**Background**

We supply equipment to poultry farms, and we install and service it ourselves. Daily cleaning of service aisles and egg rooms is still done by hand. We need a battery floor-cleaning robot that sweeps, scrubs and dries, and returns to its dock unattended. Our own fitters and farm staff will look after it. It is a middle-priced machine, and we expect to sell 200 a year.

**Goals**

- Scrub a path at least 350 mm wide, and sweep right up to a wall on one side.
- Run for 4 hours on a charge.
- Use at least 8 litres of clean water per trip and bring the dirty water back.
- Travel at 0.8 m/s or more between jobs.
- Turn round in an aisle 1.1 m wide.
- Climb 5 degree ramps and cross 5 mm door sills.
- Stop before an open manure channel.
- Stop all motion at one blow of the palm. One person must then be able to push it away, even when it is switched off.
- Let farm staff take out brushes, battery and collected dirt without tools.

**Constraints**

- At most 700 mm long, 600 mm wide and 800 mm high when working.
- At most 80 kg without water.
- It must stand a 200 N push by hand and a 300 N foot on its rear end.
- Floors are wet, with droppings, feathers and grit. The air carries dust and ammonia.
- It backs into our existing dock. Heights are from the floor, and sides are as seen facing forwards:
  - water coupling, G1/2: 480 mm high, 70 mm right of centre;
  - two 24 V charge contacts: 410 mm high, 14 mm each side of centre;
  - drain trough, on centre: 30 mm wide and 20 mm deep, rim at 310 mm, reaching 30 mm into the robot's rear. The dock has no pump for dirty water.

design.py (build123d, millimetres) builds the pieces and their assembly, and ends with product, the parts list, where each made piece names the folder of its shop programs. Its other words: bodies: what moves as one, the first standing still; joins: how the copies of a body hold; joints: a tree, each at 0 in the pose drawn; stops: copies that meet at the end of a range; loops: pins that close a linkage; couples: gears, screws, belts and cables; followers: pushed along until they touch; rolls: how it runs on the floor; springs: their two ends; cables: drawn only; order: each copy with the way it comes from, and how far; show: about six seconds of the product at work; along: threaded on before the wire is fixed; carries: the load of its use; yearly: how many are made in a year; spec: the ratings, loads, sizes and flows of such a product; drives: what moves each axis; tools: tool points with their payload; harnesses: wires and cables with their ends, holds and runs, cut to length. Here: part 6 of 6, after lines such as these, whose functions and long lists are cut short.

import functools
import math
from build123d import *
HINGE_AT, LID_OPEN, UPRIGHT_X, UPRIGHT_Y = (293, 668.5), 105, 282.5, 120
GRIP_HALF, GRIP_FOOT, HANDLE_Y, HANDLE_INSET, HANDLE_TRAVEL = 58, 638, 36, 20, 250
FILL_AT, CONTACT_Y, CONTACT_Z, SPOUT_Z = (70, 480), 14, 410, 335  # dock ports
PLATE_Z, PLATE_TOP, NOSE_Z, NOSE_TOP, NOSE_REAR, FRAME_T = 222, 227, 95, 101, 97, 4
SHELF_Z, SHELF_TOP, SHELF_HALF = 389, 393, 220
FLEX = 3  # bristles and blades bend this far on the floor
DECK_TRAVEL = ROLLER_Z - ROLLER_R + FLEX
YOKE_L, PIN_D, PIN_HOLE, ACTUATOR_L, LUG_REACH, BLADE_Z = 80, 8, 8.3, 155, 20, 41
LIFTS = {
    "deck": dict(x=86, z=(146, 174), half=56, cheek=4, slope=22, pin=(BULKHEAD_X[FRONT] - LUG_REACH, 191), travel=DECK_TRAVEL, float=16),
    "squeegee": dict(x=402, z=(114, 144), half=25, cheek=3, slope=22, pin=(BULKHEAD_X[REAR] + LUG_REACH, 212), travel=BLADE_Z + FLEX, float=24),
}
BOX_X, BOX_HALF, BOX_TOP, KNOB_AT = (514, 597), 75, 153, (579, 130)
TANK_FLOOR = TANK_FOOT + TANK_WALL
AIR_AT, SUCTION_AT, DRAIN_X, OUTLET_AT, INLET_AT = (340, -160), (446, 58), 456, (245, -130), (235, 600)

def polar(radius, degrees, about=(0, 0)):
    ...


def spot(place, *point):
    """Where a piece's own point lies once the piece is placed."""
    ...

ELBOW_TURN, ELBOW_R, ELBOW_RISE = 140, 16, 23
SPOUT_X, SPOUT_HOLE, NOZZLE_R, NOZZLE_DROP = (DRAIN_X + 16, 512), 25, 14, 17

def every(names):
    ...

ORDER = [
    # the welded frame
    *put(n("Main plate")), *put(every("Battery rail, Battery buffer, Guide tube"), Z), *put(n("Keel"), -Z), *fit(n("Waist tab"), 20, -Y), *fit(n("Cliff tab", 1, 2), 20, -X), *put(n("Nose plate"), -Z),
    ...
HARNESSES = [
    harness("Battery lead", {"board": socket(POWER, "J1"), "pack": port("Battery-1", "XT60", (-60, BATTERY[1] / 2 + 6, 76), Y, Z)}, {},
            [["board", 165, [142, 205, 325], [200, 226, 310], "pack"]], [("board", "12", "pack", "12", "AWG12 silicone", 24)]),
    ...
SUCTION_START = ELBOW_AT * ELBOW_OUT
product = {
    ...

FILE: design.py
    "drives": [
        *({"joint": f"{name} wheel", "by": [f"Hub motor stator-{k}", f"Drive wheel-{k}"], "rated": 5, "peak": 12, "speed": 882, "brake": True} for k, name in ((1, "left"), (2, "right"))),
        {"joint": "rear roller", "by": every("Brush motor, Brush motor shaft"), "rated": 4.8, "peak": 9, "speed": 1560},
        {"joint": "side brush", "by": every("Side motor, Side motor shaft"), "rated": 0.65, "peak": 1.8, "speed": 900},
        *({"joint": f"{name} lift", "by": [f"Actuator body-{k + 1}", f"Actuator rod-{k + 1}"], "rated": 400, "peak": 500, "speed": 15, "brake": True} for k, name in enumerate(LIFTS)),
    ],
    "rolls": {"along": [-1, 0, 0], "wheels": [["left wheel", "Drive wheel-1"], ["right wheel", "Drive wheel-2"], ["castor roll", "Castor wheels-1"]]},
    "tools": [{"on": "Tank shelf-1", "at": [UPRIGHT_X, 0, SHELF_TOP], "payload_kg": 29}],  # both tanks brim full; their switches trip at 12 and 10 litres
    "carries": [{"on": ["Clean tank-1"], "newtons": 140}, {"on": ["Recovery tank-1"], "newtons": 150}],
    # Rails, all from the 25.6 V 52 Ah battery through the power board:
    #   +24V     battery lead, F1                             30 A
    #   DRIVES   stop relays K1 and K2 in series, 40 A; it feeds WHEELS (F2, 15 A), BRUSH (F3, 10 A), BLOWER (F4, 10 A) and VM (F5, 5 A)
    #   START    F6, always live                               3 A, for the start and release buttons
    #   VON      START through the self-holding relay K4       3 A; it stays on at a stop
    #   VAUX     resettable fuse on each control board         0.5 A, for lamps and cliff sensors
    #   +12V     step-down converter from VON                  3 A, for the computer
    #   +5V      step-down converter on each control board     3 A, for sensors and the 3.3 V regulator
    #   DOCK     charge contacts, blocking diodes, F7         15 A, by the main loom; a flat or switched-off robot charges too
    # Loads and inputs: driver; cable
    #   hub motors, encoders, brakes    dual servo driver on WHEELS, commanded over CAN, which starts on the Hall sensors; hub cables. The brakes close when WHEELS drops
    #   release button                  while it is held, START feeds both brakes (0.7 A) through the driver's release input, with the robot stopped or off; main loom.
    #                                   The computer switches off at 5% of charge, which leaves over three hours of release
    #   brush motor, blower             their own drivers on BRUSH and BLOWER, PWM and tacho at the front and rear control board; main loom
    #   lift actuators (self-locking)   H-bridge A of each control board on VM; lift leads
    #   side motor, drain valve         H-bridge B of each control board on VM; front right corner, drain valve lead
    #   pump, dosing valve              low-side switches of the front control board on VM; water loom
    #   ultrasonic sensors, lamps       J5 and J6 of each control board; corner looms
    #   low sensor, level switches      J7 and J8, an input for each float; their leads
    #   cliff sensors                   J10 of each control board; right corner looms. A lost floor opens that board's stop relay
    #   scanner, cameras, loudspeaker   the computer's PoE, USB and audio ports; their cables
    #   antenna                         the computer's radio; antenna lead
    #   battery gauge                   the pack's BMS on CAN; battery data lead
    #   stop button                     one contact in the coil of K1, the other in the coils of K2 and of the precharge relay K3; main loom
    #   start button                    pulls K4 in, and is read by the computer; main loom. A press re-arms after a stop; held 2 s, the computer
    #                                   shuts down and then drops K4; held about 10 s, the power board drops K4 itself
    #   stop relays                     the front board closes K1, the computer K3 for 0.5 s to charge the drives through 22 ohm, then the rear board K2
    #   stop contacts, relays, dock     the computer's 24 V inputs; computer inputs. MID live before K1 closes, or DRIVES before K3, shows a welded contact and bars the start
    "cables": [  # the stretch hose of 25 bore from the squeegee to the recovery tank, without its push-on cuffs
        {"d": 28, "finish": "black rubber", "through": [["squeegee", spot(SUCTION_START, 0, 0, 12), [*polar(1, ELBOW_TURN), 0]], ["frame", [SUCTION_AT[0] + 10, SUCTION_AT[1], PLATE_Z], [-0.2, 0, 1]], ["frame", [*SUCTION_AT, TANK_FLOOR - 42], [0, 0, 1]]]},
    ],
    "harnesses": HARNESSES,
    "order": ORDER,
    "show": [
        {"move": {"deck lift": DECK_TRAVEL - FLEX, "squeegee lift": BLADE_Z, "rear roller": 360, "side brush": 360}, "seconds": 2.8},
        {"move": {"roll": 600, "rear roller": 2160, "side brush": 1800}, "seconds": 2.5, "steady": True},
        {"move": {"lid": 80}, "seconds": 0.8},
        {"move": {"handle": HANDLE_TRAVEL}, "seconds": 0.8},
    ],
    "spec": {"grams": 70000, "size": [620, 550, 700], "volts": 24, "watts": 310, "run_hours": 4,
             "loads": [{"on": "Handle grip-1", "newtons": 200, "way": [-1, 0, 0]}, {"on": "Swing box-1", "newtons": 300, "way": [0, 0, -1], "at": [BOX_X[1] - 5, 0, BOX_TOP]}],
             "flows": [{"of": "water", "bar": 0.03, "in": [DRAIN_X, 0, TANK_FLOOR], "out": [SPOUT_X[1] + NOZZLE_R, 0, SPOUT_Z - NOZZLE_R], "bore": 12}]},
}
